Small workshops, repair shops and home machinists drill rows of holes on bench and pillar drilling machines. Each time they loosen the vise, nudge it by hand and lose the position. They need a cross slide vise: a drilling machine vise that stays bolted to the table and moves the clamped work under the spindle in two directions, by hand cranks. It stands at the table's front edge, among chips, cutting oil and damp, and is often lifted off by one person.

We make machine accessories. We have our own milling, turning, grinding and assembly. Outside suppliers offer castings in several metals, forgings, pressings, weldments, plastic mouldings, heat treatment, plating, painting, linear guides and standard hardware.

| Need | Target or limit |
|---|---|
| Volume | 5,000 a year |
| Factory cost | €45 at most |
| Width gripped | 90 mm or more |
| Opening | 80 mm or more, closing fully |
| Travel | 120 mm or more one way, 70 mm or more the other |
| Table to top of jaws | 125 mm at most |
| Footprint on the table | 150 x 260 mm at most |
| Mass | 8 kg at most |
| Clamping force | 4 kN, for 120 N at most at the hand |
| Drilling thrust | 1.5 kN downward |
| Cranking effort | 35 N at most against a 300 N feed load; no drift when let go |
| Position | readable to 0.2 mm; lost motion 0.25 mm at most |
| Machine table | M10 T-bolts in two slots 110 mm apart; some tables add a middle slot for M12 |

# The design

Three forces matter: 4 kN between the jaws, 1.5 kN down from the drill, and 300 N along either slide. The first stays inside the vise. The second goes through every layer to the table. The third is small, but it meets the play in the feeds, and play is what the user notices.

**Two slides under a low vise**

The obvious cheap layout is a plain vise bolted to a two-axis table. My layers are 36 mm of base, 26 mm of saddle, 21 mm of vise body and 30.5 mm of jaw, 113.5 mm in all. A separate vise with a 12 mm foot would make that 125.5 mm, over the limit. So the vise body is itself the upper slide, and the stack is three castings: base, saddle, body. I draw it standing on its jaws, so up in the drawing is down in use.

The long travel goes at the bottom, along the long side of the footprint. Across the 150 mm side, 120 mm of travel, a 24 mm nut and two 10 mm end walls would need 164 mm. The base is 210 mm long, with a 172 mm window for the nut, which leaves 148 mm of travel. With its lugs it covers 130 x 228 mm.

Bought linear guides would spend the €45 quickly and dislike chips. Square ways need bolted keep strips against lift. A 60 degree dovetail holds down and sideways at once, with one adjustable strip, so both slides get the same one: 64 mm across the face, 54 mm at the neck, 10 mm deep. One cutter and one set of gauges serve all four dovetail cuts. The gib is a straight 3 mm strip pushed by three M5 screws with lock nuts. A tapered gib would need a tapered seat as well. Tightening the middle screw locks the slide.

**Feeds that stay put**

Each feed is a 12 x 3 mm trapezoidal screw. Its lead angle is atan(3 / (π x 10.5)) = 5.2 degrees. Oiled steel on iron with friction 0.1 holds up to about 5.9 degrees, so the slide doesn't drift. A 10 mm screw of the same pitch climbs at 6.4 degrees and could creep. Thirty marks on the collar make each one 0.1 mm.

With friction 0.15, 300 N needs 300 x 5.25 x tan 14° = 0.39 Nm in the thread and about 0.30 Nm at the thrust face. On a 30 mm crank that is 23 N. The slide's own drag may bring it to about 29 N.

The screw turns in a 3 mm steel plate, between its own flange inside and the collar outside. Sliding the collar up to the plate takes out end play. The iron nuts sit by a 14 mm shank in a reamed hole in the saddle. They swivel into line with the screw, which also keeps them in. A split, adjustable nut would cut the backlash but adds cost, so I hold it back until lost motion is measured.

The saddle overhangs the base by 21 mm at the crank end, and the crank's weight starts 25 mm out. The 29 mm journal buys that 4 mm of clearance. The cross crank clears the saddle's arms by the same amount.

**Keeping 4 kN out of the dovetail**

The clamp screw, 16 x 4 mm, runs in a boss at the far end of the body and pushes the moving jaw. The force returns through the bed, which wants to bow and pinch the cross slide. Two ribs, 8 mm wide and standing 15 mm beyond the way face, run in a trough in the saddle on either side of the cross screw. I estimate a bow of 0.02 mm at 4 kN; this needs testing.

The fixed jaw is 16 mm thick at the bed. With the whole 4 kN near its top, 4,000 x 30 / (90 x 16² / 6) = 31 MPa. The 1.5 mm root radius may double that, still only a quarter of the iron's 250 MPa strength. The moving jaw has a 50 mm foot and a 40 mm tongue in a 20 mm slot. Work gripped at the top tips it with 4,000 x 14.5 Nmm; over the 52 mm from the foot's heel to the keeper's front edge that is about 1.1 kN of lift, taken by a 6 mm steel keeper on two M6 bolts, set with 0.1 mm of play.

At 4 kN the clamp needs 4,000 x 7 x tan 14° = 7.0 Nm, say 7.5 Nm with friction at the domed tip. A hand 81 mm out on the sliding bar pushes 93 N. A dog-point screw in a groove near the tip draws the jaw back.

The jaw plates are 100 mm wide on 90 mm iron, which gives the gripping width without widening the castings. They are hardened and ground, with an upright groove for round work. Smooth faces would spare finished parts, but two of them at 4 kN and friction of 0.10 to 0.15 hold only 0.8 to 1.2 kN of the 1.5 kN drilling thrust. So the faces are serrated: level grooves 0.5 mm deep, milled every 1.25 mm, leave narrow ridges across the thrust. Finished parts need liners of soft sheet, which the instructions ask for.

**What the castings and the rest ask for**

At 5,000 a year and €45, sand-cast grey iron suits the base, saddle, body and moving jaw: it damps, slides well when oiled and needs little tooling. I allow 3 mm of machining stock and at least 1.5 degrees of draft, and mill only the faces that slide, seat or bolt up. The base's side walls are about 5 mm. Hollowing only the nut's path would leave some 1.2 kg more iron and reach 8.4 kg, so the whole underside is a pocket.

The base has three open 11 mm slots a side, their inner ends centred 55 mm from the middle, and a 13 mm slot at the far end, all with milled washer seats. The cranks and the long nut are cast too; the cross nut is cut from iron bar. Screws and collars are turned, the bearing plates and keeper stamped, the gibs sawn from flat bar. The grips are moulded polypropylene and spin on headed steel axles pressed into the cranks. Set screws, bolts, nuts and the spring pin are bought.

**Putting it together**

The jaw plates go on first, then the moving jaw and its keeper. The clamp screw winds in with its bar and is caught by the dog-point screw. The saddle, with the cross nut in it, slides onto the body; its gib, screw, stop collar, plate, dial collar and crank follow. Then the base slides in with the long gib. The long nut drops through the window, and the long screw winds through it. Last come its plate, collar and crank.

**Check against the brief**

Gripping width is 100 mm and opening 90 mm, with the plates closing on each other: met. Travel is 148 mm and 80.5 mm: met, even if the cast stop takes 1 mm from the shorter one. Height is 113.5 mm, footprint 130 x 228 mm and mass 7.2 kg: met. The table slots fit: met. Clamping at 93 N meets its limit by calculation, as does holding without drift. Cranking isn't settled: the slide's share of the 29 N is a guess, to be measured with the gibs set. Reading to 0.1 mm is met on the cross feed and over 130 mm of the long one; on its last 18 mm toward the crank the saddle hides the dial from above. The need is met all the same: 148 - 18 = 130 mm stay readable, and 120 mm of travel is asked for.

Lost motion isn't assured. Thread play, end play and rock of the nut come to about 0.1 + 0.05 + 0.09 = 0.24 mm on the long feed and 0.1 + 0.05 + 0.08 = 0.23 mm on the cross feed. Nut shanks 0.01 mm looser would make that about 0.29 and 0.27 mm, over the limit. So each nut is paired with a hole that gives its shank 0.02 mm of play at most; that costs some gauging. This leaves so little below 0.25 mm that the thread and end play, both assumed here, must still be measured on finished feeds, along with the bearing plates' flex, which the sum omits. Over 0.25 mm, the split nut must come in. The user should approach each position from one side.

Drilling thrust still counts as missed for work held by the jaws alone: the serrated plates need a friction above 1,500 / 8,000 = 0.19, and that has to be tested. Until then, and afterwards with liners, for 1.5 kN the work must lie on the bed or on parallels, as the instructions say, and even that is to be tested with the cross slide right out, where the work hangs beyond the saddle.

Cost isn't costed yet, so €45 stays open until castings are quoted and machining times added up. The shared dovetail, straight gibs, plain nuts, stamped plates and as-cast outsides serve it.

Chips and damp aren't dealt with yet. Paint covers the castings, but bare ways and blackened steel need oil against rust, and chips can fall through the bed's slot onto the cross screw. A cover must be drawn, and rusting tested.

Some other limits remain. The fixed jaw's face stops 23 mm short of the base's centre line, and the cross travel is less than the opening. The long crank sweeps below the table top, so that end must stand at the table's edge. The clamp bar passes 3.5 mm from the saddle at the worst position, its end knobs only 2 mm, and it hangs 3.5 mm above the table. These gaps can catch a hand, so the instructions tell the user to swing the bar only above the screw, to slide it through after each half turn, and to keep hands away from it while cranking the cross slide, as it drops through its hole when let go. That leaves the hazard open: a longer clamp screw and a shorter bar must widen the gaps. A hand pushing 60 N against the far stop of the long feed puts about 780 N on its bearing plate, which may bend it: 390 x 15.7 / (13 x 3² / 6) = 314 MPa between the bolts, where S235 yields at 235 MPa. The plate must be thicker; 4 mm would see 177 MPa. That load, the hold of the collars' set screws and the knurled fit of the grip axles I want tested before release.

design.py (build123d, millimetres) builds the pieces and their assembly, and ends with product, the parts list, where each made piece names the folder of its shop programs. Its other words: bodies: what moves as one, the first standing still; joins: how the copies of a body hold; joints: a tree, each at 0 in the pose drawn; stops: copies that meet at the end of a range; couples: gears, screws, belts and cables; order: each copy with the way it comes from, and how far; show: about six seconds of the product at work; stands: false if it is held, hung or bolted down; mounted: what a wall, door or bench holds; carries: the load of its use; yearly: how many are made in a year; spec: the ratings, loads, sizes and flows of such a product. Part 1 of 2:

FILE: design.py
"""The long slide runs along y, the cross slide along x."""
from math import ceil, radians, sin, tan

from build123d import *


# Throughout
STOCK, DRAFT, CAST_R, EDGE_R = 3, 1.5, 3, 1.5  # castings: machining stock, draft, inside and outside radii
PLAY, BREAK = 0.05, 0.5  # running fits, broken edges
M4, M5, M6, M8, M5_CLEAR, M6_CLEAR, SPOT_D = 4, 5, 6, 8, 5.5, 6.6, 10  # ISO 261 threads, ISO 273 holes, spot faces
M5_CORE, M6_CORE, TAP_DEPTH, TAP_ROOM = 4.2, 5, 12, 3  # blind threads

# Dovetails and gibs, alike on both slides
DOVE_W, DOVE_NECK, DOVE_H, DOVE_ANGLE = 64, 54, 10, 60
RAIL_H, RAIL_LAND = 9, 1
GIB_T, GIB_W, GIB_H, LONG_GIB_L, CROSS_GIB_L = 3, 12, 8.8, 123, 131
GIB_PITCH, GIB_SEAT, GIB_SCREW_L = 52, 44, 20
DIMPLE_D, DIMPLE_H = 5.2, 1
FLANK, GIB_RUN = 1 / tan(radians(DOVE_ANGLE)), GIB_T / sin(radians(DOVE_ANGLE))
DOVE_TIP = DOVE_NECK / 2 + DOVE_H * FLANK
MOUTH = DOVE_TIP + PLAY - (RAIL_H - RAIL_LAND) * FLANK
GIB_AT = DOVE_TIP - RAIL_H / 2 * FLANK + GIB_RUN / 2

# Base
BASE_W, BASE_L, BASE_H, FLANGE_T = 110, 210, 36, 8.5
WALL_W, WALL_FOOT, WAY_L = 89, 85, 199
LUG_W, LUG_L, LUG_Y = 130, 86, -12
SLOT_W, SLOT_PITCH, SLOT_X = 11, 24, 55  # for M10 T-bolts, DIN 787
END_LUG_W, END_LUG_L, END_SLOT_W, END_SLOT_Y = 37, 18, 13, 112  # for an M12 T-bolt, DIN 787
SEAT_W, SEAT_L, SEAT_H, SEAT_R, END_SEAT_Y = 40, 100, 1, 11, 96  # milled seats for their washers, ISO 7089 or DIN 6340
POCKET_W, POCKET_L, POCKET_H = 82, 188, 21
POCKET_Y, POCKET_R, POCKET_DRAFT = -3.5, 7, 7
WINDOW_W, WINDOW_L, RELIEF_W, RELIEF_H = 38, 172, 35, 5
LONG_AXIS, LONG_BOLTS, TAIL_HOLE = 18, 40, 12.5
FLANGE_HOLE = 16

# Saddle
SLIDE_W, SADDLE_L, SADDLE_H = 90, 124, 26
ARM_L, ARM_ROOT, ARM_TIP = 132, 13, 4
TROUGH_W, TROUGH_H, TROUGH_R, CROSS_AXIS = 54, 19, 5, 10
GROOVE_W, GROOVE_L, GROOVE_H, GROOVE_PITCH = 5, 54, 1.5, 75  # oil grooves
PAD_D, PAD_H = 28, 3

# Feed nuts. Each has a height, a thread axis and a shank length, from its shoulder, then a thread length and a countersink.
POST_D, LONG_NUT_Y, SEAM_W, SEAM_H = 24, -10, 2, 0.5
POST_STOCK = 2  # for turning, on the cast post's shank
SHANK_D, SHANK_PLAY = 14, 0.02  # a slip fit in a reamed hole, paired for this play at most: each nut swivels into line with its screw, which keeps it in
CROSS_NUT_X, CROSS_NUT_L, CROSS_SEAT = -25.5, 18, 18.5
LONG_NUT = (25, LONG_AXIS - PAD_H, 9.5, POST_D, 17)
CROSS_NUT = (17.5, CROSS_SEAT - CROSS_AXIS, 7, CROSS_NUT_L, 13)

# Vise body and jaws
BED_T, JAW_H, JAW_TOP = 11, 30.5, 25
FIXED_T, BACK_CUT, CHEEK_H, CHEEK_W, CHEEK_R = 16, 6, 21, 9, 4  # fixed jaw
JAW_T, JAW_LIP, JAW_R = 20, 8, 10  # moving jaw
JAW_PLATE_W, JAW_PLATE_T, NOTCH_L, NOTCH_H = 100, 6, 8, 4.5  # the plates' ends are cut back from the bed's edges
JAW_PLATE_H, VEE_H, VEE_R, BACK_BEVEL = 30, 2, 1, 1  # between those ends they reach to 0.5 off the bed
TOOTH_PITCH, TOOTH_CUTS, TOOTH_W = 1.25, 22, 0.7  # serrations: 90 degree grooves with flanks this wide, 0.5 deep
CAP_PITCH, CAP_Z, CAP_GRIP, CROSS_BOLTS, CROSS_DROP = 56, -17.5, 10.5, 33, 20
OPENING, CLAMP_AXIS, JAW_GRIP, ROOT_R = 90, 16, 6.5, 1.5
BOSS_L, BOSS_W, BOSS_ANGLE, BOSS_R, BOSS_SINK = 20, 44, 78, 10, 19
NOSE_L, NOSE_W, NOSE_R = 42, 50, 10  # the bed narrows toward the boss
RIB_L, RIB_W, RIB_H, RIB_RAMP = 168, 8, 15, 20  # two ribs in the saddle's trough keep the dovetail straight under clamping
GUIDE_W, GUIDE_L, GUIDE_R, CHANNEL_W = 20, 148, 6.5, 32
FOOT_L, FOOT_W, FOOT_H, HEEL, TONGUE_L = 50, 42, 29, 2, 40  # the moving jaw's foot
KEEPER_L, KEEPER_W, KEEPER_T, KEEPER_PITCH, KEEPER_PLAY = 48, 30, 6, 22, 0.1
TONGUE_W, TONGUE_H = GUIDE_W - PLAY, BED_T + KEEPER_PLAY
SHUT_X = FIXED_T + 2 * JAW_PLATE_T
BOSS_X = SHUT_X + FOOT_L + OPENING
BODY_L, BODY_H = BOSS_X + BOSS_L, BED_T + DOVE_H
GUIDE_X, CAP_OFF = (FIXED_T + BOSS_X) / 2, JAW_PLATE_H / 2 - JAW_H - CAP_Z

# Feed screws, Tr12x3 to ISO 2904, with their plates and collars
FEED_D, FEED_P, LONG_L, THREAD_ANGLE = 12, 3, 201, 30
CROSS_L, CREST_GAP, BACKLASH = 109, 0.25, 0.1
JOURNAL_D, JOURNAL_L, STUD_END = 11, 29, 50
FLANGE_D, FLANGE_L, DRIVE_FLATS, STUD_THREAD = 15, 3, 6, 11  # thrust flange; the stud drives the crank by two flats
TAIL_D, TAIL_L, STOP_D, PIN_D, PIN_L = 8, 10, 15, 3, 14  # stop collar and its ISO 8752 pin
PLATE_T, PLATE_R, EAR_R, WAIST_R = 3, 12, 7.5, 15
COLLAR_D, COLLAR_L = 18, 16
FLAT_AT, FLAT_L, FLAT_Z, COLLAR_SCREW_L = 4, 6, PLATE_T + COLLAR_L / 2, 5  # set screw and its flat
INDEX_D, INDEX_H, INDEX_AT = 1.5, 0.4, 10  # dot that the dial is read against
TICKS, TICK_GROUP, TICK_W, TICK_H, TICK_L, TICK_LONG = 30, 5, 1, 0.15, 3, 4.5

# Cranks
CRANK_R, HUB_D, HUB_L, NECK_D = 30, 18, 12, 10
BALL_D, WEIGHT_D, BALL_FLAT = 18, 20, 7.5
GRIP_L, GRIP_ROOT, GRIP_D, GRIP_END, GRIP_BELLY, GRIP_CURVE = 39, 10.5, 13, 11.5, 24, 320
AXLE_HEAD_D, AXLE_HEAD_H = 8.5, 2
AXLE_D, AXLE_TIGHT, AXLE_IN, GRIP_PLAY, GRIP_RECESS, BORE_DRAFT = 6, 0.1, 10, 0.3, 2.5, 0.5

# Clamp screw, Tr16x4 to ISO 2904, and its handle
CLAMP_D, CLAMP_P, CLAMP_L, HEAD_D, HEAD_L = 16, 4, 134, 19, 16  # the handle clears the saddle at full cross travel
TIP_D, TIP_L, TIP_BORE, TIP_DEPTH = 11.4, 22, 11.8, 20
DOME_R, DOME_ANGLE = 40, 7  # the domed tip pushes on its axis, with little friction
NECK_AT, NECK_W, TIP_NECK, TIP_PLAY = 10, 5, 9, 0.25  # groove by which it draws the jaw back
RETAINER_L, DOG_D, DOG_L = 8, 4, 1.5  # ISO 4028 M6 screw in that groove
HANDLE_D, HANDLE_L, HANDLE_HOLE, KNOB_D, KNOB_H = 10, 102, 10.2, 13, 3  # it hangs clear of the table
NECK_FROM, RETAINER_X = NECK_AT - DOG_D / 2 - TIP_PLAY, FOOT_L - TIP_DEPTH + NECK_AT

LONG_TURN, CROSS_TURN, SADDLE_AT = 6, 33, -14
SADDLE_Y, BODY_X = SADDLE_AT + FEED_P * LONG_TURN / 360, -ARM_L / 2 - FEED_P * CROSS_TURN / 360
CROSS_Z = JAW_H + BODY_H
LONG_Z = CROSS_Z + SADDLE_H

# Planes of the gib screws in the saddle, and of the jaw plates' seats in the jaws
LONG_RAIL = Plane((0, 0, SADDLE_H + RAIL_H / 2), x_dir=(0, -1, 0), z_dir=(-1, 0, 0))
CROSS_RAIL = Plane((0, 0, -RAIL_H / 2), x_dir=(-1, 0, 0), z_dir=(0, -1, 0))
FIXED_FACE = Plane((FIXED_T, 0, CAP_Z), x_dir=(0, -1, 0), z_dir=(-1, 0, 0))
MOVING_FACE = Plane((0, 0, CAP_Z), x_dir=(0, 1, 0), z_dir=(1, 0, 0))

UP, DOWN = (Align.CENTER, Align.CENTER, Align.MIN), (Align.CENTER, Align.CENTER, Align.MAX)
SLOPE, THROUGH = tan(radians(DRAFT)), 300


def downward(x, y, z):
    return Plane((x, y, z), x_dir=(1, 0, 0), z_dir=(0, 0, -1))


def outline(corners, mirrored=False):
    """A polygon from corners (u, v) or (u, v, radius); mirrored adds the half at -u."""
    if mirrored:
        corners = corners + [(-u, *rest) for u, *rest in reversed(corners) if u]
    with BuildSketch() as sketch:
        with BuildLine():
            Polyline([c[:2] for c in corners], close=True)
        make_face()
        for u, v, radius in (c for c in corners if len(c) == 3):
            fillet(sketch.vertices().sort_by_distance((u, v, 0))[0], radius)
    return sketch.sketch


def prism(plane, corners, mirrored=False, mode=Mode.ADD, length=THROUGH):
    """Extrudes an outline to both sides of a plane."""
    with BuildPart(mode=Mode.PRIVATE) as solid:
        with BuildSketch(plane):
            add(outline(corners, mirrored))
        extrude(amount=length / 2, both=True)
    add(solid.part, mode=mode)


def turned(corners, mode=Mode.ADD):
    """Revolves an outline (radius, z) about z."""
    with BuildPart(mode=Mode.PRIVATE) as solid:
        with BuildSketch(Plane.XZ):
            add(outline(corners))
        revolve(axis=Axis.Z)
    add(solid.part, mode=mode)


def tapped_hole(size, core, depth):
    """A blind thread, drilled deeper than it is tapped."""
    Cylinder(size / 2, depth, align=DOWN, mode=Mode.SUBTRACT)
    Cylinder(core / 2, depth + TAP_ROOM, align=DOWN, mode=Mode.SUBTRACT)


def chamfered_bore(size, depth):  # the chamfer clears the root radius of a turned shoulder
    CounterSinkHole(size / 2, size / 2 + BREAK, depth, 90)


def male_dovetail(plane):
    """Cuts flanks and shoulders. The way face lies at v = 0, the metal toward +v."""
    land = (DOVE_TIP - DOVE_W / 2) / FLANK
    prism(plane, [(DOVE_W / 2, -2 * RIB_H), (DOVE_W / 2, land), (DOVE_NECK / 2, DOVE_H), (BASE_W, DOVE_H), (BASE_W, -3 * RIB_H)],
          True, Mode.SUBTRACT)


def female_dovetail(plane):
    """Cuts floor, flanks and rail tops. The floor lies at v = 0, the gib at -u."""
    right = [(DOVE_TIP + PLAY, 0), (MOUTH, RAIL_H - RAIL_LAND), (MOUTH, RAIL_H), (BASE_W, RAIL_H), (BASE_W, 2 * RAIL_H)]
    prism(plane, right + [(-u - GIB_RUN, v) for u, v in reversed(right)], mode=Mode.SUBTRACT)


def groove_sizes(d, pitch, inside):
    """Diameter and width of the floor of a trapezoidal thread. The backlash comes off the screw."""
    width = pitch / 2 - (pitch / 2 + 2 * CREST_GAP) * tan(radians(THREAD_ANGLE / 2))
    return (d + 2 * CREST_GAP, width) if inside else (d - pitch - 2 * CREST_GAP, width + BACKLASH)


def cut_thread(d, pitch, start, length, inside=False):
    """Cuts a right-hand groove along the z axis of "start". A screw and a nut with the same start are in mesh."""
    floor, width = groove_sizes(d, pitch, inside)
    mouth = d - pitch - 1 if inside else d + 1
    wide = width + abs(mouth - floor) * tan(radians(THREAD_ANGLE / 2))
    with BuildPart(mode=Mode.PRIVATE) as turn:
        with BuildLine():
            Helix(pitch, pitch, d / 2)
        with BuildSketch(Plane.XZ):
            add(outline([(floor / 2, -width / 2), (mouth / 2, -wide / 2), (mouth / 2, wide / 2), (floor / 2, width / 2)]))
        sweep(is_frenet=True)
    turns = [Location((0, 0, k * pitch), (0, 0, -90 if inside else 90)) for k in range(-2, round(length / pitch) + 1)]
    add([start * place * turn.part for place in turns], mode=Mode.SUBTRACT)


def base_outside():
    top, under, shoulder = BASE_H + STOCK, BASE_H - FLANGE_T, DOVE_H - STOCK
    with BuildPart() as part:
        with BuildSketch(Plane.XY.offset(top)) as plan:
            with Locations((0, BASE_L / 2)):
                Rectangle(BASE_W, BASE_L + STOCK + 1, align=(Align.CENTER, Align.MAX))
                Rectangle(END_LUG_W, 2 * END_LUG_L)
            with Locations((0, END_SLOT_Y + END_LUG_L / 2)):
                SlotCenterToCenter(END_LUG_L, END_SLOT_W, 90, mode=Mode.SUBTRACT)
            with Locations((0, LUG_Y)):
                Rectangle(LUG_W, LUG_L)
                with GridLocations(LUG_W, SLOT_PITCH, 2, 3):
                    SlotCenterToCenter(LUG_W - 2 * SLOT_X, SLOT_W, mode=Mode.SUBTRACT)
            round_ends = plan.edges().filter_by(GeomType.CIRCLE).vertices()
            fillet([v for v in plan.vertices() if v not in round_ends], EDGE_R)
        extrude(amount=-top - STOCK, taper=DRAFT)
        prism(Plane.XZ, [(LUG_W, top), (LUG_W, under), (WALL_W / 2, under, CAST_R), (WALL_FOOT / 2, shoulder, EDGE_R),
                         (DOVE_W / 2 + STOCK + 1, shoulder, CAST_R), (DOVE_W / 2 + STOCK, -STOCK, EDGE_R),
                         (RELIEF_W / 2 + RELIEF_H, -STOCK), (RELIEF_W / 2, RELIEF_H, CAST_R)], True, Mode.INTERSECT)
        prism(Plane.YZ, [(-BASE_L, top), (-BASE_L / 2 - STOCK, DOVE_H + STOCK), (-WAY_L / 2, -STOCK), (WAY_L / 2, -STOCK),
                         (BASE_L / 2 - 1, under, CAST_R), (BASE_L, under), (BASE_L, top)], mode=Mode.INTERSECT)
    return part.part


def base_hollow():
    """Pocket and window."""
    with BuildPart() as part:
        with BuildSketch(downward(0, POCKET_Y, BASE_H + STOCK)):
            RectangleRounded(POCKET_W, POCKET_L, POCKET_R)
        extrude(amount=POCKET_H + STOCK, taper=POCKET_DRAFT)
        fillet(part.edges().group_by(Axis.Z)[0], CAST_R)
        with BuildSketch(Plane.XY.offset(RELIEF_H)) as window:
            RectangleRounded(WINDOW_W, WINDOW_L, CAST_R)
        extrude(amount=POCKET_H, taper=-DRAFT)
        extrude(window.sketch, -RELIEF_H, taper=DRAFT)
    return part.part


def make_base():
    """Origin: middle of the way face. The bolt slots take M10 T-bolts, the end slot M12."""
    with BuildPart() as part:
        add(base_outside())
        add(base_hollow(), mode=Mode.SUBTRACT)
        split(bisect_by=Plane.XY.offset(BASE_H), keep=Keep.BOTTOM)
        split(bisect_by=Plane.XZ.offset(BASE_L / 2), keep=Keep.BOTTOM)
        with Locations((0, -BASE_L / 2, BASE_H)), GridLocations(BASE_W, 0, 2, 1):  # broken corners
            Box(2 * EDGE_R, 2 * EDGE_R, FLANGE_T, (0, 0, 45), DOWN, Mode.SUBTRACT)
        split(bisect_by=Plane.XY)
        male_dovetail(Plane.XZ)
        with BuildSketch(Plane.XY.offset(BASE_H - FLANGE_T + SEAT_H)):  # washer seats
            with Locations((0, LUG_Y)), GridLocations(WALL_W + SEAT_W, 0, 2, 1):
                RectangleRounded(SEAT_W, SEAT_L, SEAT_R)
            with Locations((0, END_SEAT_Y + SEAT_W / 2)):
                RectangleRounded(SEAT_W, SEAT_W, SEAT_R)
        extrude(amount=-BASE_H, mode=Mode.SUBTRACT)
        with Locations(Plane.XZ.offset(BASE_L / 2) * Pos(0, LONG_AXIS)):
            Cylinder(FLANGE_HOLE / 2, BASE_L / 2, align=DOWN, mode=Mode.SUBTRACT)
            Cylinder(TAIL_HOLE / 2, THROUGH, align=DOWN, mode=Mode.SUBTRACT)
            with GridLocations(LONG_BOLTS, 0, 2, 1):
                Cylinder(M5 / 2, BASE_L / 2, align=DOWN, mode=Mode.SUBTRACT)
    return part.part


def saddle_casting():
    top, bottom, side, channel = SADDLE_H + RAIL_H + STOCK, -RAIL_H - STOCK, SLIDE_W / 2, MOUTH - STOCK
    above, below = (top - TROUGH_H) * SLOPE, (TROUGH_H - bottom) * SLOPE
    with BuildPart() as part:
        prism(Plane.XZ, [(ARM_L / 2 - (ARM_TIP - bottom) * SLOPE, bottom), (ARM_L / 2, ARM_TIP, EDGE_R),
                         (side - (TROUGH_H - ARM_ROOT) * SLOPE, ARM_ROOT, CAST_R), (side, TROUGH_H), (side - above, top, EDGE_R),
                         (channel, top, EDGE_R), (channel - 1, SADDLE_H + STOCK, CAST_R)], True)
        prism(Plane.YZ, [(SADDLE_L / 2 - above, top), (SADDLE_L / 2, TROUGH_H), (side, ARM_ROOT, CAST_R),
                         (side - (ARM_ROOT - bottom) * SLOPE, bottom, EDGE_R), (TROUGH_W / 2, bottom, EDGE_R),
                         (TROUGH_W / 2 - below, TROUGH_H, TROUGH_R)], True, Mode.INTERSECT)
        with Locations((0, LONG_NUT_Y, SADDLE_H + STOCK)):
            Cone(PAD_D / 2 + PAD_H, PAD_D / 2, PAD_H, align=UP)
        with Locations((CROSS_NUT_X, 0, TROUGH_H)):  # seat of the cross nut
            Cone(PAD_D / 2 - STOCK, PAD_D / 2, TROUGH_H - CROSS_SEAT + STOCK, align=DOWN)
    return part.part


def make_saddle():
    """Origin: middle of the cross slide's floor."""
    with BuildPart() as part:
        add(saddle_casting())
        female_dovetail(Plane.XZ.shift_origin((0, 0, SADDLE_H)))
        female_dovetail(Plane((0, 0, 0), x_dir=(0, 1, 0), z_dir=(-1, 0, 0)))
        with Locations(downward(CROSS_NUT_X, 0, CROSS_SEAT)):
            Cylinder(PAD_D / 2, STOCK, align=UP, mode=Mode.SUBTRACT)
            chamfered_bore(SHANK_D, SADDLE_H - CROSS_SEAT)
        with Locations((0, LONG_NUT_Y, SADDLE_H + PAD_H)):
            Cylinder(PAD_D / 2, PAD_H, align=DOWN)
            chamfered_bore(SHANK_D, SADDLE_H)
        with BuildSketch(Plane.XY.offset(SADDLE_H)):  # oil grooves
            with GridLocations(0, GROOVE_PITCH, 1, 2):
                SlotOverall(GROOVE_L, GROOVE_W)
        extrude(amount=-GROOVE_H, mode=Mode.SUBTRACT)
        with Locations(LONG_RAIL.offset(GIB_SEAT), CROSS_RAIL.offset(GIB_SEAT)), GridLocations(GIB_PITCH, 0, 3, 1):
            Cylinder(M5 / 2, GIB_SEAT - GIB_AT + 1, align=DOWN, mode=Mode.SUBTRACT)
            Cylinder(SPOT_D / 2, STOCK, align=UP, mode=Mode.SUBTRACT)
    return part.part


def body_casting():
    shoulder, top, crest, face, boss = BED_T + STOCK, BODY_H + STOCK, BODY_H + RIB_H, FIXED_T + STOCK, BOSS_X - STOCK
    lean, crown, way = (shoulder + JAW_H) * SLOPE, BOSS_W / 2 - JAW_H / tan(radians(BOSS_ANGLE)), DOVE_W / 2 + STOCK
    toe, inner, outer = (BODY_L - RIB_L) / 2 - 1, CHANNEL_W / 2 - STOCK, CHANNEL_W / 2 + RIB_W + STOCK
    with BuildPart() as part:
        with BuildSketch(Plane((0, 0, shoulder), x_dir=(0, -1, 0), z_dir=(0, 0, 1))) as plan:
            add(outline([(SLIDE_W / 2, -FIXED_T), (SLIDE_W / 2, BODY_L - NOSE_L, NOSE_R), (NOSE_W / 2, BODY_L, NOSE_R)], True))
        extrude(plan.sketch, crest, (0, 0, 1), taper=DRAFT)
        extrude(plan.sketch, 2 * JAW_H, (0, 0, -1), taper=DRAFT)
        prism(Plane.XZ, [(-STOCK, top), (-STOCK - lean, shoulder), (-STOCK, -CHEEK_H / 2), (1, -CHEEK_H, CHEEK_R), (BACK_CUT - 1, -CHEEK_H),
                         (BACK_CUT, -JAW_TOP, CAST_R), (face, -JAW_TOP), (face + 1, -STOCK, CAST_R), (boss - 1, -STOCK, CAST_R),
                         (boss, -JAW_H), (BODY_L + 1, -JAW_H), (BODY_L + 1, shoulder), (BODY_L - toe + STOCK, top), (BODY_L - toe, top),
                         (BODY_L - toe - RIB_RAMP, crest, NOSE_R), (toe + RIB_RAMP, crest, NOSE_R), (toe, top)], mode=Mode.INTERSECT)
        prism(Plane.YZ.offset(BOSS_X), [(crown, -JAW_H, BOSS_R), (BOSS_W / 2, -STOCK, CAST_R), (BASE_W, -STOCK), (BASE_W, -2 * JAW_H)],
              True, Mode.SUBTRACT, 3 * BOSS_L)  # screw boss
        prism(Plane.YZ.offset(GUIDE_X), [(inner, top), (inner + 1, crest + 1), (outer - 1, crest + 1), (outer, top, CAST_R), (way, top),
                                         (way + 1, shoulder, CAST_R), (BASE_W, shoulder), (BASE_W, 2 * crest)], True, Mode.SUBTRACT)
        prism(Plane.XZ, [(-BACK_CUT, JAW_TOP - 2 * BACK_CUT), (BACK_CUT, -JAW_TOP), (-BACK_CUT, -JAW_TOP)],
              mode=Mode.SUBTRACT, length=SLIDE_W - 2 * CHEEK_W)  # hollow back between the cheeks
        with BuildPart(mode=Mode.SUBTRACT) as opening:
            with BuildSketch(downward(GUIDE_X, 0, top)):
                RectangleRounded(GUIDE_L - 2 * STOCK, 2 * inner, GUIDE_R)
            extrude(amount=DOVE_H, taper=DRAFT)
            fillet(opening.edges().group_by(Axis.Z)[0], CAST_R)
            with BuildSketch(Plane((GUIDE_X, 0, -STOCK))):
                SlotOverall(GUIDE_L - 6 * STOCK, GUIDE_W - 2 * STOCK)
            extrude(amount=shoulder + STOCK, taper=DRAFT)
    return part.part


def cap_screw_holes(face, grip):
    """Holes for the screws of a jaw plate, with their seats behind the jaw."""
    with Locations(face), GridLocations(CAP_PITCH, 0, 2, 1):
        Cylinder(M5_CLEAR / 2, grip, align=UP, mode=Mode.SUBTRACT)
        with Locations((0, 0, grip)):
            Cylinder(SPOT_D / 2, JAW_T, align=UP, mode=Mode.SUBTRACT)

def make_vise_body():
    """Origin: on the bed, in the middle of the crank end."""
    with BuildPart() as part:
        add(body_casting())
        split(bisect_by=Plane.YZ)
        male_dovetail(Plane((GUIDE_X, 0, BODY_H), x_dir=(0, 1, 0), z_dir=(-1, 0, 0)))
        with BuildSketch(Plane((BODY_L / 2, 0, BODY_H))):  # way face, round the ribs
            Rectangle(THROUGH, SLIDE_W)
            with GridLocations(0, CHANNEL_W + RIB_W, 1, 2):
                Rectangle(RIB_L, RIB_W, mode=Mode.SUBTRACT)
        extrude(amount=2 * RIB_H, mode=Mode.SUBTRACT)
        prism(Plane.XZ, [(FIXED_T, -2 * JAW_H), (FIXED_T, 0, ROOT_R), (BOSS_X, 0, ROOT_R), (BOSS_X, -2 * JAW_H)], mode=Mode.SUBTRACT)
        for width, floor in (CHANNEL_W, BED_T), (GUIDE_W, -BREAK):  # keeper channel and guide slot
            with BuildSketch(Plane((GUIDE_X, 0, floor))):
                RectangleRounded(GUIDE_L, width, GUIDE_R)
            extrude(amount=2 * BODY_H, mode=Mode.SUBTRACT)
        cap_screw_holes(FIXED_FACE, CAP_GRIP)
        with Locations(-Plane.YZ.shift_origin((0, 0, BODY_H + CROSS_AXIS - CROSS_DROP))), GridLocations(CROSS_BOLTS, 0, 2, 1):
            tapped_hole(M5, M5_CORE, TAP_DEPTH)
        boss = Plane.YZ.location * Pos(0, -CLAMP_AXIS, BOSS_X)
        with Locations(boss * Pos(Z=BOSS_L)):
            CounterSinkHole((CLAMP_D - CLAMP_P) / 2, BOSS_SINK / 2, BOSS_L, 90)
        cut_thread(CLAMP_D, CLAMP_P, boss, BOSS_L, inside=True)
    return part.part


def jaw_casting():
    crown, tongue, top = FOOT_W / 2 - (FOOT_H + STOCK) / tan(radians(BOSS_ANGLE)), GUIDE_W / 2 + STOCK, BED_T + STOCK
    with BuildPart() as part:
        prism(Plane.XZ, [(-STOCK - 1, STOCK), (-STOCK, -JAW_TOP), (JAW_LIP - 1, -JAW_TOP, EDGE_R), (JAW_LIP, -CHEEK_H, CAST_R),
                         (JAW_T - 1, CAST_R - CHEEK_H, JAW_R), (JAW_T, STOCK)])
        prism(Plane.YZ, [(SLIDE_W / 2 + (z - BED_T) * SLOPE, z) for z in (-JAW_H, BED_T)], True, Mode.INTERSECT)
        with BuildPart():  # foot and tongue
            prism(Plane.YZ, [(crown, -FOOT_H, BOSS_R), (FOOT_W / 2, STOCK), (tongue + 1, STOCK, CAST_R), (tongue, top)], True)
            prism(Plane.XZ, [(-STOCK, top), (-STOCK - 1, STOCK), (-STOCK, -JAW_TOP), (1 - STOCK, -JAW_H), (FOOT_L + STOCK - 1, -JAW_H),
                             (FOOT_L + STOCK, STOCK), (TONGUE_L + STOCK + 1, STOCK, CAST_R), (TONGUE_L + STOCK, top)], mode=Mode.INTERSECT)
        fillet([e for e in part.edges(Select.NEW) if 0 < e.center().X < JAW_T and e.center().Z < 0], 2)
    return part.part


def make_moving_jaw():
    """Origin: middle of the edge between face and sole."""
    with BuildPart() as part:
        add(jaw_casting())
        prism(Plane.XZ, [(0, 0), (FOOT_L - HEEL, 0), (FOOT_L, -HEEL), (FOOT_L, -JAW_H), (0, -JAW_H)], mode=Mode.INTERSECT)
        with Locations((TONGUE_L / 2, 0, 0)):
            Box(TONGUE_L, TONGUE_W, TONGUE_H, align=UP)
        with Locations((TONGUE_L / 2, 0, TONGUE_H)), GridLocations(KEEPER_PITCH, 0, 2, 1):
            tapped_hole(M6, M6_CORE, TAP_DEPTH)
        cap_screw_holes(MOVING_FACE, JAW_GRIP)
        with Locations(Plane.YZ.offset(FOOT_L) * Pos(0, -CLAMP_AXIS)):
            Hole(TIP_BORE / 2, TIP_DEPTH)
        with Locations((RETAINER_X, 0, -CLAMP_AXIS)):
            Cylinder(M6 / 2, FOOT_H, align=DOWN, mode=Mode.SUBTRACT)
    return part.part


def make_jaw_plate():
    """Origin: middle of the back. The bed lies toward +y."""
    edge, step = JAW_PLATE_H / 2, JAW_PLATE_W / 2 - NOTCH_L
    with BuildPart() as part:
        Box(JAW_PLATE_W, JAW_PLATE_H, JAW_PLATE_T, align=DOWN)
        chamfer(part.edges().group_by(Axis.Z)[0], BREAK)
        chamfer(part.edges().group_by(Axis.Z)[-1].sort_by(Axis.Y)[-1], BACK_BEVEL)  # clears the root of the fixed jaw
        prism(Plane.XY, [(step, 2 * edge), (step, edge - NOTCH_H, ROOT_R), (JAW_PLATE_W, edge - NOTCH_H), (JAW_PLATE_W, 3 * edge)],
              True, Mode.SUBTRACT)
        with Locations((0, -CAP_OFF)), GridLocations(CAP_PITCH, 0, 2, 1):
            Hole(M5 / 2)
        vee = [(0, VEE_H - JAW_PLATE_T, VEE_R), (-VEE_H, -JAW_PLATE_T), (VEE_H, -JAW_PLATE_T)]  # for round work
        prism(Plane.XZ, vee, mode=Mode.SUBTRACT)
        with Locations((0, 0, -JAW_PLATE_T)), GridLocations(0, TOOTH_PITCH, 1, TOOTH_CUTS):  # level, across the drilling thrust
            Box(THROUGH, TOOTH_W, TOOTH_W, rotation=(45, 0, 0), mode=Mode.SUBTRACT)
    return part.part


def make_keeper():
    """Reaches past both ends of the tongue, and holds the jaw down on the bed."""
    with BuildPart() as part:
        with BuildSketch():
            RectangleRounded(KEEPER_L, KEEPER_W, KEEPER_T / 2)
            with GridLocations(KEEPER_PITCH, 0, 2, 1):
                Circle(M6_CLEAR / 2, mode=Mode.SUBTRACT)
        extrude(amount=KEEPER_T)
    return part.part


def gib(length):
    """A bevelled strip along x. Its screws come down z into the dimples."""
    with BuildPart() as part:
        Box(length, GIB_W, GIB_T, rotation=(DOVE_ANGLE - 90, 0, 0))
        Box(length, GIB_H, 2 * GIB_W, mode=Mode.INTERSECT)
        with Locations((0, 0, GIB_RUN / 2 - DIMPLE_H)), GridLocations(GIB_PITCH, 0, 3, 1):
            Cylinder(DIMPLE_D / 2, GIB_W, align=UP, mode=Mode.SUBTRACT)
    return part.part


def make_long_gib():
    return gib(LONG_GIB_L)


def make_cross_gib():
    return gib(CROSS_GIB_L)


def post_casting():
    """The long nut as cast. The seam of its parting runs across the top."""
    height, _, shank_l, *_ = LONG_NUT
    post, shank, bottom = POST_D / 2, SHANK_D / 2 + POST_STOCK, -shank_l - POST_STOCK
    with BuildPart() as part:
        turned([(0, bottom), (shank, bottom), (shank, -POST_STOCK - 1, CAST_R), (post, -POST_STOCK), (post, 2 * height), (0, 2 * height)])
        prism(Plane.YZ, [(0, height + SEAM_H), (SEAM_W / 2, height), (POST_D, height - POST_D * SLOPE), (POST_D, bottom + 1), (0, bottom)],
              True, Mode.INTERSECT)
    return part.part


def nut_cuts(axis, shank_l, length, sink):
    """Shoulder and shank of a post, and its thread, crosswise along y. Origin: middle of the shoulder."""
    thread, shank = Pos(Z=axis) * Plane.XZ.location, (SHANK_D - SHANK_PLAY) / 2
    turned([(0, -shank_l), (shank - BREAK, -shank_l), (shank, BREAK - shank_l), (shank, 0),
            (POST_D, 0), (POST_D, BASE_H), (0, BASE_H)], Mode.INTERSECT)
    with Locations(thread * Pos(Z=length / 2), thread * Rot(Y=180) * Pos(Z=length / 2)):
        CounterSinkHole((FEED_D - FEED_P) / 2, sink / 2, length / 2, 90)
    cut_thread(FEED_D, FEED_P, thread * Pos(Z=-POST_D / 2), POST_D, inside=True)


def make_long_nut():
    with BuildPart() as part:
        add(post_casting())
        nut_cuts(*LONG_NUT[1:])
    return part.part


def make_cross_nut():
    with BuildPart() as part:
        Cylinder(POST_D / 2, 2 * CROSS_NUT[0])
        chamfer(part.edges().filter_by(GeomType.CIRCLE), BREAK)
        Box(THROUGH, CROSS_NUT_L, THROUGH, mode=Mode.INTERSECT)
        nut_cuts(*CROSS_NUT[1:])
    return part.part


def feed_screw(length, tail):
    """Origin: the flange's face, which bears on the bearing plate. The crank end points to +z."""
    journal, neck, relief = (JOURNAL_D - PLAY) / 2, (TAIL_D - PLAY) / 2, -FLANGE_L - 2 * FEED_P
    lead, start = FEED_D / 2 - neck, FEED_P * ceil(length / FEED_P)
    with BuildPart() as part:
        turned([(0, -length), (neck, -length), (FEED_D / 2, lead - length), (FEED_D / 2, relief), (neck, relief + lead), (0, relief + lead)])
        cut_thread(FEED_D, FEED_P, Pos(Z=-start), start + relief)
        turned([(0, relief + lead), (neck, relief + lead), (neck, -FLANGE_L), (FLANGE_D / 2, -FLANGE_L), (FLANGE_D / 2, 0),
                (journal, 0), (journal, JOURNAL_L), (M8 / 2, JOURNAL_L), (M8 / 2, STUD_END - 1), (M8 / 2 - 1, STUD_END), (0, STUD_END)])
        with Locations((0, 0, JOURNAL_L)), GridLocations(0, DRIVE_FLATS - PLAY + M8, 1, 2):
            Box(M8, M8, STUD_END, align=UP, mode=Mode.SUBTRACT)
        with Locations((-FLAT_AT - JOURNAL_D / 2, 0, FLAT_Z)):
            Box(JOURNAL_D, JOURNAL_D, FLAT_L, mode=Mode.SUBTRACT)
        if tail:
            with Locations((0, 0, -length - tail / 2)):
                Cylinder(neck, tail)
                Cylinder(PIN_D / 2, STOP_D, rotation=(0, 90, 0), mode=Mode.SUBTRACT)
    return part.part


def make_long_screw():
    return feed_screw(LONG_L, 0)


def make_cross_screw():
    return feed_screw(CROSS_L, TAIL_L)


def make_stop_collar():
    with BuildPart() as part:
        Cylinder(STOP_D / 2, TAIL_L, align=UP)
        chamfer(part.edges().filter_by(GeomType.CIRCLE), BREAK)
        Hole(TAIL_D / 2)
        with Locations(Plane.YZ * Pos(0, TAIL_L / 2)):
            Hole(PIN_D / 2)
    return part.part


def index_dot():
    with Locations((0, -INDEX_AT, PLATE_T)):
        Cylinder(INDEX_D / 2, INDEX_H, align=DOWN, mode=Mode.SUBTRACT)


def make_long_plate():
    with BuildPart() as part:
        with BuildSketch():
            Circle(PLATE_R)
            with GridLocations(LONG_BOLTS, 0, 2, 1):
                Circle(EAR_R)
            make_hull()
            with GridLocations(LONG_BOLTS, 0, 2, 1):
                Circle(M5_CLEAR / 2, mode=Mode.SUBTRACT)
        extrude(amount=PLATE_T)
        with Locations(downward(0, 0, 0)):
            chamfered_bore(JOURNAL_D, PLATE_T)
        index_dot()
    return part.part


def make_cross_plate():
    with BuildPart() as part:
        with BuildSketch():
            Circle(PLATE_R)
            with Locations((0, -CROSS_DROP)):
                SlotCenterToCenter(CROSS_BOLTS, 2 * EAR_R)
                Rectangle(2 * PLATE_R - 1, CROSS_DROP, align=(Align.CENTER, Align.MIN))
            offset(amount=WAIST_R)
            offset(amount=-WAIST_R)
            with Locations((0, -CROSS_DROP)), GridLocations(CROSS_BOLTS, 0, 2, 1):
                Circle(M5_CLEAR / 2, mode=Mode.SUBTRACT)
        extrude(amount=PLATE_T)
        with Locations(downward(0, 0, 0)):
            chamfered_bore(JOURNAL_D, PLATE_T)
        index_dot()
    return part.part


def make_collar():
    """Thrust collar and dial: one tick is 0.1 mm of feed."""
    with BuildPart() as part:
        Cylinder(COLLAR_D / 2, COLLAR_L, align=UP)
        chamfer(part.edges().filter_by(GeomType.CIRCLE), BREAK)
        Hole(JOURNAL_D / 2)
        with Locations(Plane.YZ * Pos(0, COLLAR_L / 2)):
            Cylinder(M4 / 2, COLLAR_D, align=DOWN, mode=Mode.SUBTRACT)
        for count, length in (TICKS, TICK_L), (TICKS // TICK_GROUP, TICK_LONG):
            with PolarLocations((COLLAR_D + TICK_W) / 2 - TICK_H, count, start_angle=90):
                Cylinder(TICK_W / 2, length, align=UP, mode=Mode.SUBTRACT)
    return part.part


def crank_casting():
    with BuildPart() as part:
        with BuildSketch():
            Rectangle(2 * CRANK_R, NECK_D)
            for x, d in (-CRANK_R, WEIGHT_D), (0, HUB_D), (CRANK_R, BALL_D):
                with Locations((x, 0)):
                    Circle(d / 2)
            split(bisect_by=Plane.XZ, keep=Keep.BOTTOM)
            fillet(vertices().filter_by_position(Axis.Y, NECK_D / 2 - PLAY, NECK_D / 2 + PLAY), CAST_R)
        revolve(axis=Axis.X)
        with Locations((-CRANK_R, 0, BALL_FLAT)):
            Cylinder(WEIGHT_D / 2, WEIGHT_D, align=UP, mode=Mode.SUBTRACT)
    return part.part


def make_crank():
    """Origin: middle of the hub, which its nut (12 Nm) draws against the journal's shoulder. The grip stands at +x."""
    with BuildPart() as part:
        add(crank_casting())
        with Locations((0, 0, HUB_L / 2), (CRANK_R, 0, BALL_FLAT), Location((0, 0, -HUB_L / 2), (180, 0, 0))):
            Cylinder(HUB_D / 2, HUB_D, align=UP, mode=Mode.SUBTRACT)
        with BuildSketch():
            Circle((M8 + PLAY) / 2)
            Rectangle(HUB_D, DRIVE_FLATS, mode=Mode.INTERSECT)
        extrude(amount=HUB_L, both=True, mode=Mode.SUBTRACT)
        with Locations((CRANK_R, 0, BALL_FLAT)):
            Hole(AXLE_D / 2, AXLE_IN)
    return part.part


def make_grip():
    bore, recess, floor = (AXLE_D + GRIP_PLAY) / 2, AXLE_HEAD_D / 2 + GRIP_PLAY, GRIP_L - GRIP_RECESS
    root, belly, end = (GRIP_ROOT / 2, 0), (GRIP_D / 2, GRIP_BELLY), (GRIP_END / 2, GRIP_L)
    with BuildPart() as part:
        with BuildSketch(Plane.XZ):
            with BuildLine():
                Polyline(root, (bore + floor * tan(radians(BORE_DRAFT)), 0), (bore, floor), (recess, floor), (recess, GRIP_L), end)
                RadiusArc(end, belly, GRIP_CURVE)
                RadiusArc(belly, root, GRIP_CURVE)
            make_face()
            fillet(vertices().sort_by_distance(end)[0], BREAK)
        revolve(axis=Axis.Z)
    return part.part


def make_grip_axle():
    """Origin: at the crank's face. The knurled end is pressed down to the floor of its hole, which sets the grip's end play."""
    shank, knurl, neck = AXLE_D / 2, (AXLE_D + AXLE_TIGHT) / 2, GRIP_L - AXLE_HEAD_H + GRIP_PLAY
    with BuildPart() as part:
        turned([(0, -AXLE_IN), (shank - BREAK, -AXLE_IN), (knurl, 1 - AXLE_IN), (knurl, -1), (shank, 0), (shank, neck),
                (AXLE_HEAD_D / 2, neck), (AXLE_HEAD_D / 2, neck + AXLE_HEAD_H, BREAK), (0, neck + AXLE_HEAD_H)])
    return part.part


def make_clamp_screw():
    """Origin: the tip."""
    tip, neck, lead = TIP_D / 2, TIP_NECK / 2, (CLAMP_D - TIP_D) / 2
    relief, end, neck_to = CLAMP_L - 2 * CLAMP_P, CLAMP_L + HEAD_L, NECK_FROM + NECK_W
    with BuildPart() as part:
        with BuildSketch(Plane.XZ):
            with BuildLine():
                dome = CenterArc((0, DOME_R), DOME_R, -90, DOME_ANGLE)
                Polyline(dome @ 1, (tip, 1), (tip, NECK_FROM), (neck, NECK_FROM), (neck, neck_to), (tip, neck_to), (tip, TIP_L),
                         (CLAMP_D / 2, TIP_L + lead), (CLAMP_D / 2, relief), (tip, relief + lead), (tip, CLAMP_L), (0, CLAMP_L), (0, 0))
            make_face()
        revolve(axis=Axis.Z)
        cut_thread(CLAMP_D, CLAMP_P, Pos(Z=TIP_L), relief - TIP_L)
        turned([(0, CLAMP_L), (HEAD_D / 2, CLAMP_L), (HEAD_D / 2, end - 1), (HEAD_D / 2 - 1, end), (0, end)])
        with Locations(Plane.YZ * Pos(0, CLAMP_L + HEAD_L / 2)):
            Hole(HANDLE_HOLE / 2)
    return part.part


def make_handle():
    """A sliding bar. The knob at z = 0 is upset once the bar is in the screw."""
    with BuildPart() as part:
        turned([(0, -KNOB_H), (KNOB_D / 2, -KNOB_H, EDGE_R), (KNOB_D / 2, 0), (HANDLE_D / 2, 0), (HANDLE_D / 2, HANDLE_L), (KNOB_D / 2, HANDLE_L),
                (KNOB_D / 2, HANDLE_L + KNOB_H, EDGE_R), (0, HANDLE_L + KNOB_H)])
    return part.part


def hexagon(flats, height):
    """A chamfered hexagon standing on z = 0."""
    with BuildPart() as part:
        with BuildSketch():
            RegularPolygon(flats / 2, 6, major_radius=False)
        extrude(amount=height)
        with BuildPart(mode=Mode.INTERSECT):
            turned([(0, 0), (0.48 * flats, 0), (0.6 * flats, 0.07 * flats), (0.6 * flats, height - 0.07 * flats),
                    (0.48 * flats, height), (0, height)])
    return part.part


def socket(flats, top, depth):
    with BuildPart(mode=Mode.PRIVATE) as key:
        with BuildSketch(Plane.XY.offset(top)):
            RegularPolygon(flats / 2, 6, major_radius=False)
        extrude(amount=-depth)
    add(key.part, mode=Mode.SUBTRACT)


def make_nut(d, flats, height):  # ISO 4032
    with BuildPart() as part:
        add(hexagon(flats, height))
        Hole(d / 2)
    return part.part


def make_bolt(d, length, flats, height):  # ISO 4017
    with BuildPart() as part:
        add(hexagon(flats, height))
        Cylinder(d / 2, length, align=DOWN)
    return part.part


def make_set_screw(d, length, cup=0):  # ISO 4026, or ISO 4029 with a cup point
    with BuildPart() as part:
        turned([(0, cup / 4 - length), *[(cup / 2, -length)] * bool(cup), (d / 2 - BREAK, -length), (d / 2, BREAK - length), (d / 2, 0), (0, 0)])
        socket(d / 2, 0, 2)
    return part.part


def make_cap_screw(length):  # ISO 4762 M5
    with BuildPart() as part:
        turned([(0, -length), (M5 / 2, -length), (M5 / 2, 0), (4.25, 0), (4.25, M5, BREAK), (0, M5)])
        socket(4, M5, 2.5)
    return part.part


def make_retainer():  # ISO 4028 M6, dog point
    step = DOG_L - RETAINER_L
    with BuildPart() as part:
        turned([(0, -RETAINER_L), (DOG_D / 2, -RETAINER_L), (DOG_D / 2, step), (M6 / 2, step + 1), (M6 / 2, 0), (0, 0)])
        socket(M6 / 2, 0, 2)
    return part.part


def make_spring_pin():  # ISO 8752, as fitted
    with BuildPart() as part:
        Cylinder(PIN_D / 2, PIN_L)
        Hole(0.3 * PIN_D)
        Box(PIN_D, 0.3, PIN_L, align=(Align.MIN, Align.CENTER, Align.CENTER), mode=Mode.SUBTRACT)
    return part.part


# Places
SADDLE = Pos(0, SADDLE_Y, CROSS_Z)
BODY = Pos(BODY_X, SADDLE_Y, JAW_H)
JAW = BODY * Pos(SHUT_X, 0, 0)
KEEPER = JAW * Pos(TONGUE_L / 2, 0, TONGUE_H)
CLAMP = JAW * Plane.YZ.location * Pos(0, -CLAMP_AXIS, FOOT_L - TIP_DEPTH)
RETAINER = JAW * Location((RETAINER_X, 0, -CLAMP_AXIS), (180, 0, 0)) * Pos(Z=TIP_NECK / 2 + TIP_PLAY + RETAINER_L)
HANDLE = CLAMP * Location((0, 0, CLAMP_L + HEAD_L / 2), (0, 90, 0))
LONG = Plane.XZ.location * Pos(0, LONG_Z + LONG_AXIS, BASE_L / 2)
CROSS = Plane((BODY_X, SADDLE_Y, CROSS_Z + CROSS_AXIS), x_dir=(0, -1, 0), z_dir=(-1, 0, 0)).location
FEEDS = [LONG * Rot(Z=LONG_TURN), CROSS * Rot(Z=CROSS_TURN)]
COLLARS = [feed * Pos(Z=PLATE_T + PLAY) for feed in FEEDS]
STOP = FEEDS[1] * Location((0, 0, -CROSS_L), (180, 0, 0))
COLLAR_SCREW = Location((-FLAT_AT - COLLAR_SCREW_L, 0, COLLAR_L / 2), (0, -90, 0))
CRANKS = [feed * Pos(Z=JOURNAL_L + HUB_L / 2) for feed in FEEDS]
GRIPS = [crank * Pos(CRANK_R, 0, BALL_FLAT) for crank in CRANKS]
RAILS = [SADDLE * LONG_RAIL.location, SADDLE * CROSS_RAIL.location]
ADJUSTERS = [rail * Pos(X=k * GIB_PITCH) for rail in RAILS for k in (-1, 0, 1)]
FACES = [BODY * FIXED_FACE.location, JAW * MOVING_FACE.location]

if __name__ == "__main__":
    jaw_plate, collar, crank, grip, grip_axle = make_jaw_plate(), make_collar(), make_crank(), make_grip(), make_grip_axle()
    gib_screw, gib_nut, collar_screw = make_set_screw(M5, GIB_SCREW_L), make_nut(M5, 8, 4.7), make_set_screw(M4, COLLAR_SCREW_L, cup=2)
    plate_bolt, crank_nut = make_bolt(M5, 12, 8, 3.5), make_nut(M8, 13, 6.8)
    cap_screw, jaw_screw, keeper_bolt = make_cap_screw(16), make_cap_screw(12), make_bolt(M6, 16, 10, 4)
    assembly = Compound(children=[
        Pos(Z=LONG_Z) * make_base(),  # Base-1
        SADDLE * make_saddle(),  # Saddle-1
        BODY * make_vise_body(),  # Vise body-1
        JAW * make_moving_jaw(),  # Moving jaw-1
        *[face * Pos(Y=CAP_OFF) * jaw_plate for face in FACES],  # Jaw plate
        *[FACES[0] * Pos(k * CAP_PITCH / 2, 0, CAP_GRIP) * cap_screw for k in (-1, 1)],  # Cap screw
        *[FACES[1] * Pos(k * CAP_PITCH / 2, 0, JAW_GRIP) * jaw_screw for k in (-1, 1)],  # Jaw screw
        KEEPER * make_keeper(),  # Keeper-1
        *[KEEPER * Pos(k * KEEPER_PITCH / 2, 0, KEEPER_T) * keeper_bolt for k in (-1, 1)],  # Keeper bolt
        CLAMP * make_clamp_screw(),  # Clamp screw-1
        RETAINER * make_retainer(),  # Retaining screw-1
        HANDLE * Pos(Z=-HEAD_D / 2) * make_handle(),  # Handle-1
        RAILS[0] * Pos(Z=GIB_AT) * make_long_gib(),  # Long gib-1
        RAILS[1] * Pos(Z=GIB_AT) * make_cross_gib(),  # Cross gib-1
        *[place * Pos(Z=GIB_AT + GIB_RUN / 2 - DIMPLE_H + GIB_SCREW_L) * gib_screw for place in ADJUSTERS],  # Gib screw
        *[place * Pos(Z=GIB_SEAT) * gib_nut for place in ADJUSTERS],  # Gib nut
        SADDLE * Pos(0, LONG_NUT_Y, SADDLE_H + PAD_H) * make_long_nut(),  # Long nut-1
        SADDLE * Pos(CROSS_NUT_X, 0, CROSS_SEAT) * Rot(Z=-90) * Rot(Y=180) * make_cross_nut(),  # Cross nut-1
        FEEDS[0] * make_long_screw(),  # Long screw-1
        FEEDS[1] * make_cross_screw(),  # Cross screw-1
        STOP * make_stop_collar(),  # Stop collar-1
        STOP * Location((0, 0, TAIL_L / 2), (0, 90, 0)) * make_spring_pin(),  # Stop pin-1
        LONG * make_long_plate(),  # Long plate-1
        CROSS * make_cross_plate(),  # Cross plate-1
        *[LONG * Pos(k * LONG_BOLTS / 2, 0, PLATE_T) * plate_bolt for k in (-1, 1)],  # Plate bolt
        *[CROSS * Pos(k * CROSS_BOLTS / 2, -CROSS_DROP, PLATE_T) * plate_bolt for k in (-1, 1)],  # Plate bolt
        *[place * collar for place in COLLARS],  # Collar
        *[place * COLLAR_SCREW * collar_screw for place in COLLARS],  # Collar screw
        *[place * crank for place in CRANKS],  # Crank
        *[place * Pos(Z=HUB_L / 2) * crank_nut for place in CRANKS],  # Crank nut
        *[place * Pos(Z=GRIP_PLAY / 2) * grip for place in GRIPS],  # Grip
        *[place * grip_axle for place in GRIPS],  # Grip axle
    ])


def copies(name, *numbers):
    return [f"{name}-{n}" for n in numbers]


def put(names, way, travel, **more):
    return {"put": names, "from": way, "travel": travel, **more}


def joint(name, kind, on, moves, place, axis, **more):
    return {"name": name, "type": kind, "on": on, "moves": moves, "at": place.position, "axis": axis, **more}


def made(folder, material, finish, **more):
    return {"folder": folder, "material": material, "finish": finish, **more}


def feed_steps(n, plate, out):
    """Plate, collar and crank of feed n, which come from the side "out"."""
    return [put([plate], out, 60), put(copies("Plate bolt", 2 * n - 1, 2 * n), out, 20), put([f"Collar-{n}"], out, 60),
            put([f"Collar screw-{n}"], -FEEDS[n - 1].x_axis.direction, 10),
            {"group": f"crank {n}", "steps": [{"put": [f"Crank-{n}"]}, put([f"Grip-{n}"], out, 20), put([f"Grip axle-{n}"], out, 60)]},
            put([f"@crank {n}"], out, 30), put([f"Crank nut-{n}"], out, 15)]


IRON = "cast iron"  # grey iron EN-GJL-250
STEEL, S355, C45 = "mild steel S235", "structural steel S355", "steel C45"
FREE_STEEL, HEADING_STEEL, BOLT_STEEL = "free-cutting steel 11SMnPb30", "cold-heading steel C10C", "bolt steel 23MnB4"
PAINT, BLACK, ZINC = "#38383a paint", "blackened steel", "zinc steel"
RIGHT, LEFT, BACK, FRONT, ABOVE, BELOW = [1, 0, 0], [-1, 0, 0], [0, 1, 0], [0, -1, 0], [0, 0, 1], [0, 0, -1]
LONG_RANGE = [k * (WINDOW_L - POST_D) / 2 - SADDLE_Y - LONG_NUT_Y for k in (-1, 1)]
CROSS_RANGE = [CROSS_NUT_X + CROSS_NUT_L / 2 - BODY_X - CROSS_L, -SLIDE_W / 2 - BODY_X]

product = {
    "name": "Cross slide vise",
    "yearly": 5000,
    "pieces": {
        # All four castings are painted inside and out, with their ways and the mounting face left bare
        "Base": made("base", IRON, "steel", inside=PAINT),
        "Saddle": made("saddle", IRON, PAINT),
        "Vise body": made("vise_body", IRON, PAINT),
        "Moving jaw": made("moving_jaw", IRON, PAINT),
        "Jaw plate": made("jaw_plate", C45, BLACK),
        "Keeper": made("keeper", S355, BLACK),
        "Clamp screw": made("clamp_screw", C45, BLACK),
        "Handle": made("handle", HEADING_STEEL, ZINC, set=True),
        "Long gib": made("long_gib", STEEL, BLACK),
        "Cross gib": made("cross_gib", STEEL, BLACK),
        "Long nut": made("long_nut", IRON, BLACK),
        "Cross nut": made("cross_nut", IRON, BLACK),
        "Long screw": made("long_screw", FREE_STEEL, BLACK),
        "Cross screw": made("cross_screw", FREE_STEEL, BLACK),
        "Stop collar": made("stop_collar", FREE_STEEL, BLACK),
        "Long plate": made("long_plate", STEEL, "chrome"),
        "Cross plate": made("cross_plate", STEEL, "chrome"),
        "Collar": made("collar", FREE_STEEL, "chrome"),
        "Crank": made("crank", IRON, ZINC),
        "Grip": made("grip", "PP", "black plastic"),
        "Grip axle": made("grip_axle", BOLT_STEEL, ZINC),
        # Bolts and socket screws are class 8.8 or better
        "Cap screw": {"bought": "ISO4762 M5x16", "finish": BLACK},
        "Jaw screw": {"bought": "ISO4762 M5x12", "finish": BLACK},
        "Keeper bolt": {"bought": "ISO4017 M6x16", "finish": BLACK},
        "Retaining screw": {"bought": "dog point set screw ISO 4028 M6x8", "material": "steel", "finish": BLACK,
                            "threads": [{"male": True, "d": M6, "pitch": 1, "from": [0, 0, 0], "to": [0, 0, DOG_L - RETAINER_L]}]},
        "Gib screw": {"bought": "ISO4026 M5x20", "finish": BLACK},
        "Gib nut": {"bought": "ISO4032 M5"},
        "Stop pin": {"bought": "spring pin ISO 8752 3 x 14", "material": "spring steel", "finish": BLACK},
        "Plate bolt": {"bought": "ISO4017 M5x12"},
        "Collar screw": {"bought": "cup point set screw ISO 4029 M4x5", "material": "steel", "finish": BLACK,
                         "threads": [{"male": True, "d": M4, "pitch": 0.7, "from": [0, 0, 0], "to": [0, 0, -COLLAR_SCREW_L]}]},
        "Crank nut": {"bought": "ISO4032 M8"},
    },
    "bodies": {
        "base": ["Base-1"],
        "saddle": ["Saddle-1", "Long nut-1", "Cross nut-1", "Long gib-1", "Cross gib-1",
                   *copies("Gib screw", *range(1, 7)), *copies("Gib nut", *range(1, 7))],
        "vise": ["Vise body-1", "Jaw plate-1", *copies("Cap screw", 1, 2), "Cross plate-1", *copies("Plate bolt", 3, 4)],
        "jaw": ["Moving jaw-1", "Jaw plate-2", *copies("Jaw screw", 1, 2), "Keeper-1", *copies("Keeper bolt", 1, 2), "Retaining screw-1"],
        "clamp screw": ["Clamp screw-1"],
        "handle": ["Handle-1"],
        "long screw": ["Long screw-1", "Collar-1", "Collar screw-1", "Crank-1", "Crank nut-1", "Grip axle-1"],
        "cross screw": ["Cross screw-1", "Stop collar-1", "Stop pin-1", "Collar-2", "Collar screw-2", "Crank-2", "Crank nut-2", "Grip axle-2"],
        "long grip": ["Grip-1"],
        "cross grip": ["Grip-2"],
    },
    "joins": [["Grip axle-1", "Crank-1", "press"], ["Grip axle-2", "Crank-2", "press"],
              ["Stop pin-1", "Cross screw-1", "press"], ["Stop pin-1", "Stop collar-1", "press"],
              ["Crank nut-1", "Long screw-1", "glue"], ["Crank nut-2", "Cross screw-1", "glue"], ["Retaining screw-1", "Moving jaw-1", "glue"]],
    "joints": [
        joint("long crank", "hinge", "base", "long screw", LONG, BACK, range=sorted(-360 * v / FEED_P for v in LONG_RANGE)),
        joint("long slide", "slide", "base", "saddle", SADDLE * Pos(Z=SADDLE_H), BACK, range=LONG_RANGE),
        joint("cross slide", "slide", "saddle", "vise", SADDLE, RIGHT, range=CROSS_RANGE),
        joint("cross crank", "hinge", "vise", "cross screw", CROSS, RIGHT, range=[360 * v / FEED_P for v in CROSS_RANGE]),
        joint("jaw", "slide", "vise", "jaw", JAW, RIGHT, range=[0, OPENING]),
        # Under load the thread locks itself. Only while the jaws are slack does the bar swing down
        joint("clamp", "hinge", "jaw", "clamp screw", CLAMP, RIGHT, range=[0, 360 * OPENING / CLAMP_P], holds_by="hand"),
        # The bar can also spin in its hole
        joint("handle", "slide", "clamp screw", "handle", HANDLE, FRONT, range=[0, HANDLE_L - HEAD_D], holds_by="hand"),
        joint("long grip", "hinge", "long screw", "long grip", GRIPS[0], BACK),
        joint("cross grip", "hinge", "cross screw", "cross grip", GRIPS[1], RIGHT),
    ],
    "couples": [
        {"follows": "long slide", "drive": "long crank", "ratio": -FEED_P / 360, "between": ["Long nut-1", "Long screw-1"]},
        {"follows": "cross slide", "drive": "cross crank", "ratio": FEED_P / 360, "between": ["Cross nut-1", "Cross screw-1"]},
        {"follows": "jaw", "drive": "clamp", "ratio": CLAMP_P / 360, "between": ["Vise body-1", "Clamp screw-1"]},
    ],
    "stops": [
        *[{"joint": "long slide", "at": at, "between": ["Long nut-1", "Base-1"]} for at in LONG_RANGE],
        {"joint": "cross slide", "at": CROSS_RANGE[0], "between": ["Stop collar-1", "Cross nut-1"]},
        {"joint": "cross slide", "at": CROSS_RANGE[1], "between": ["Cross plate-1", "Saddle-1"]},
        {"joint": "jaw", "at": 0, "between": ["Jaw plate-2", "Jaw plate-1"]},
        {"joint": "jaw", "at": OPENING, "between": ["Moving jaw-1", "Vise body-1"]},
        *[{"joint": "handle", "at": at, "between": ["Handle-1", "Clamp screw-1"]} for at in (0, HANDLE_L - HEAD_D)],
    ],
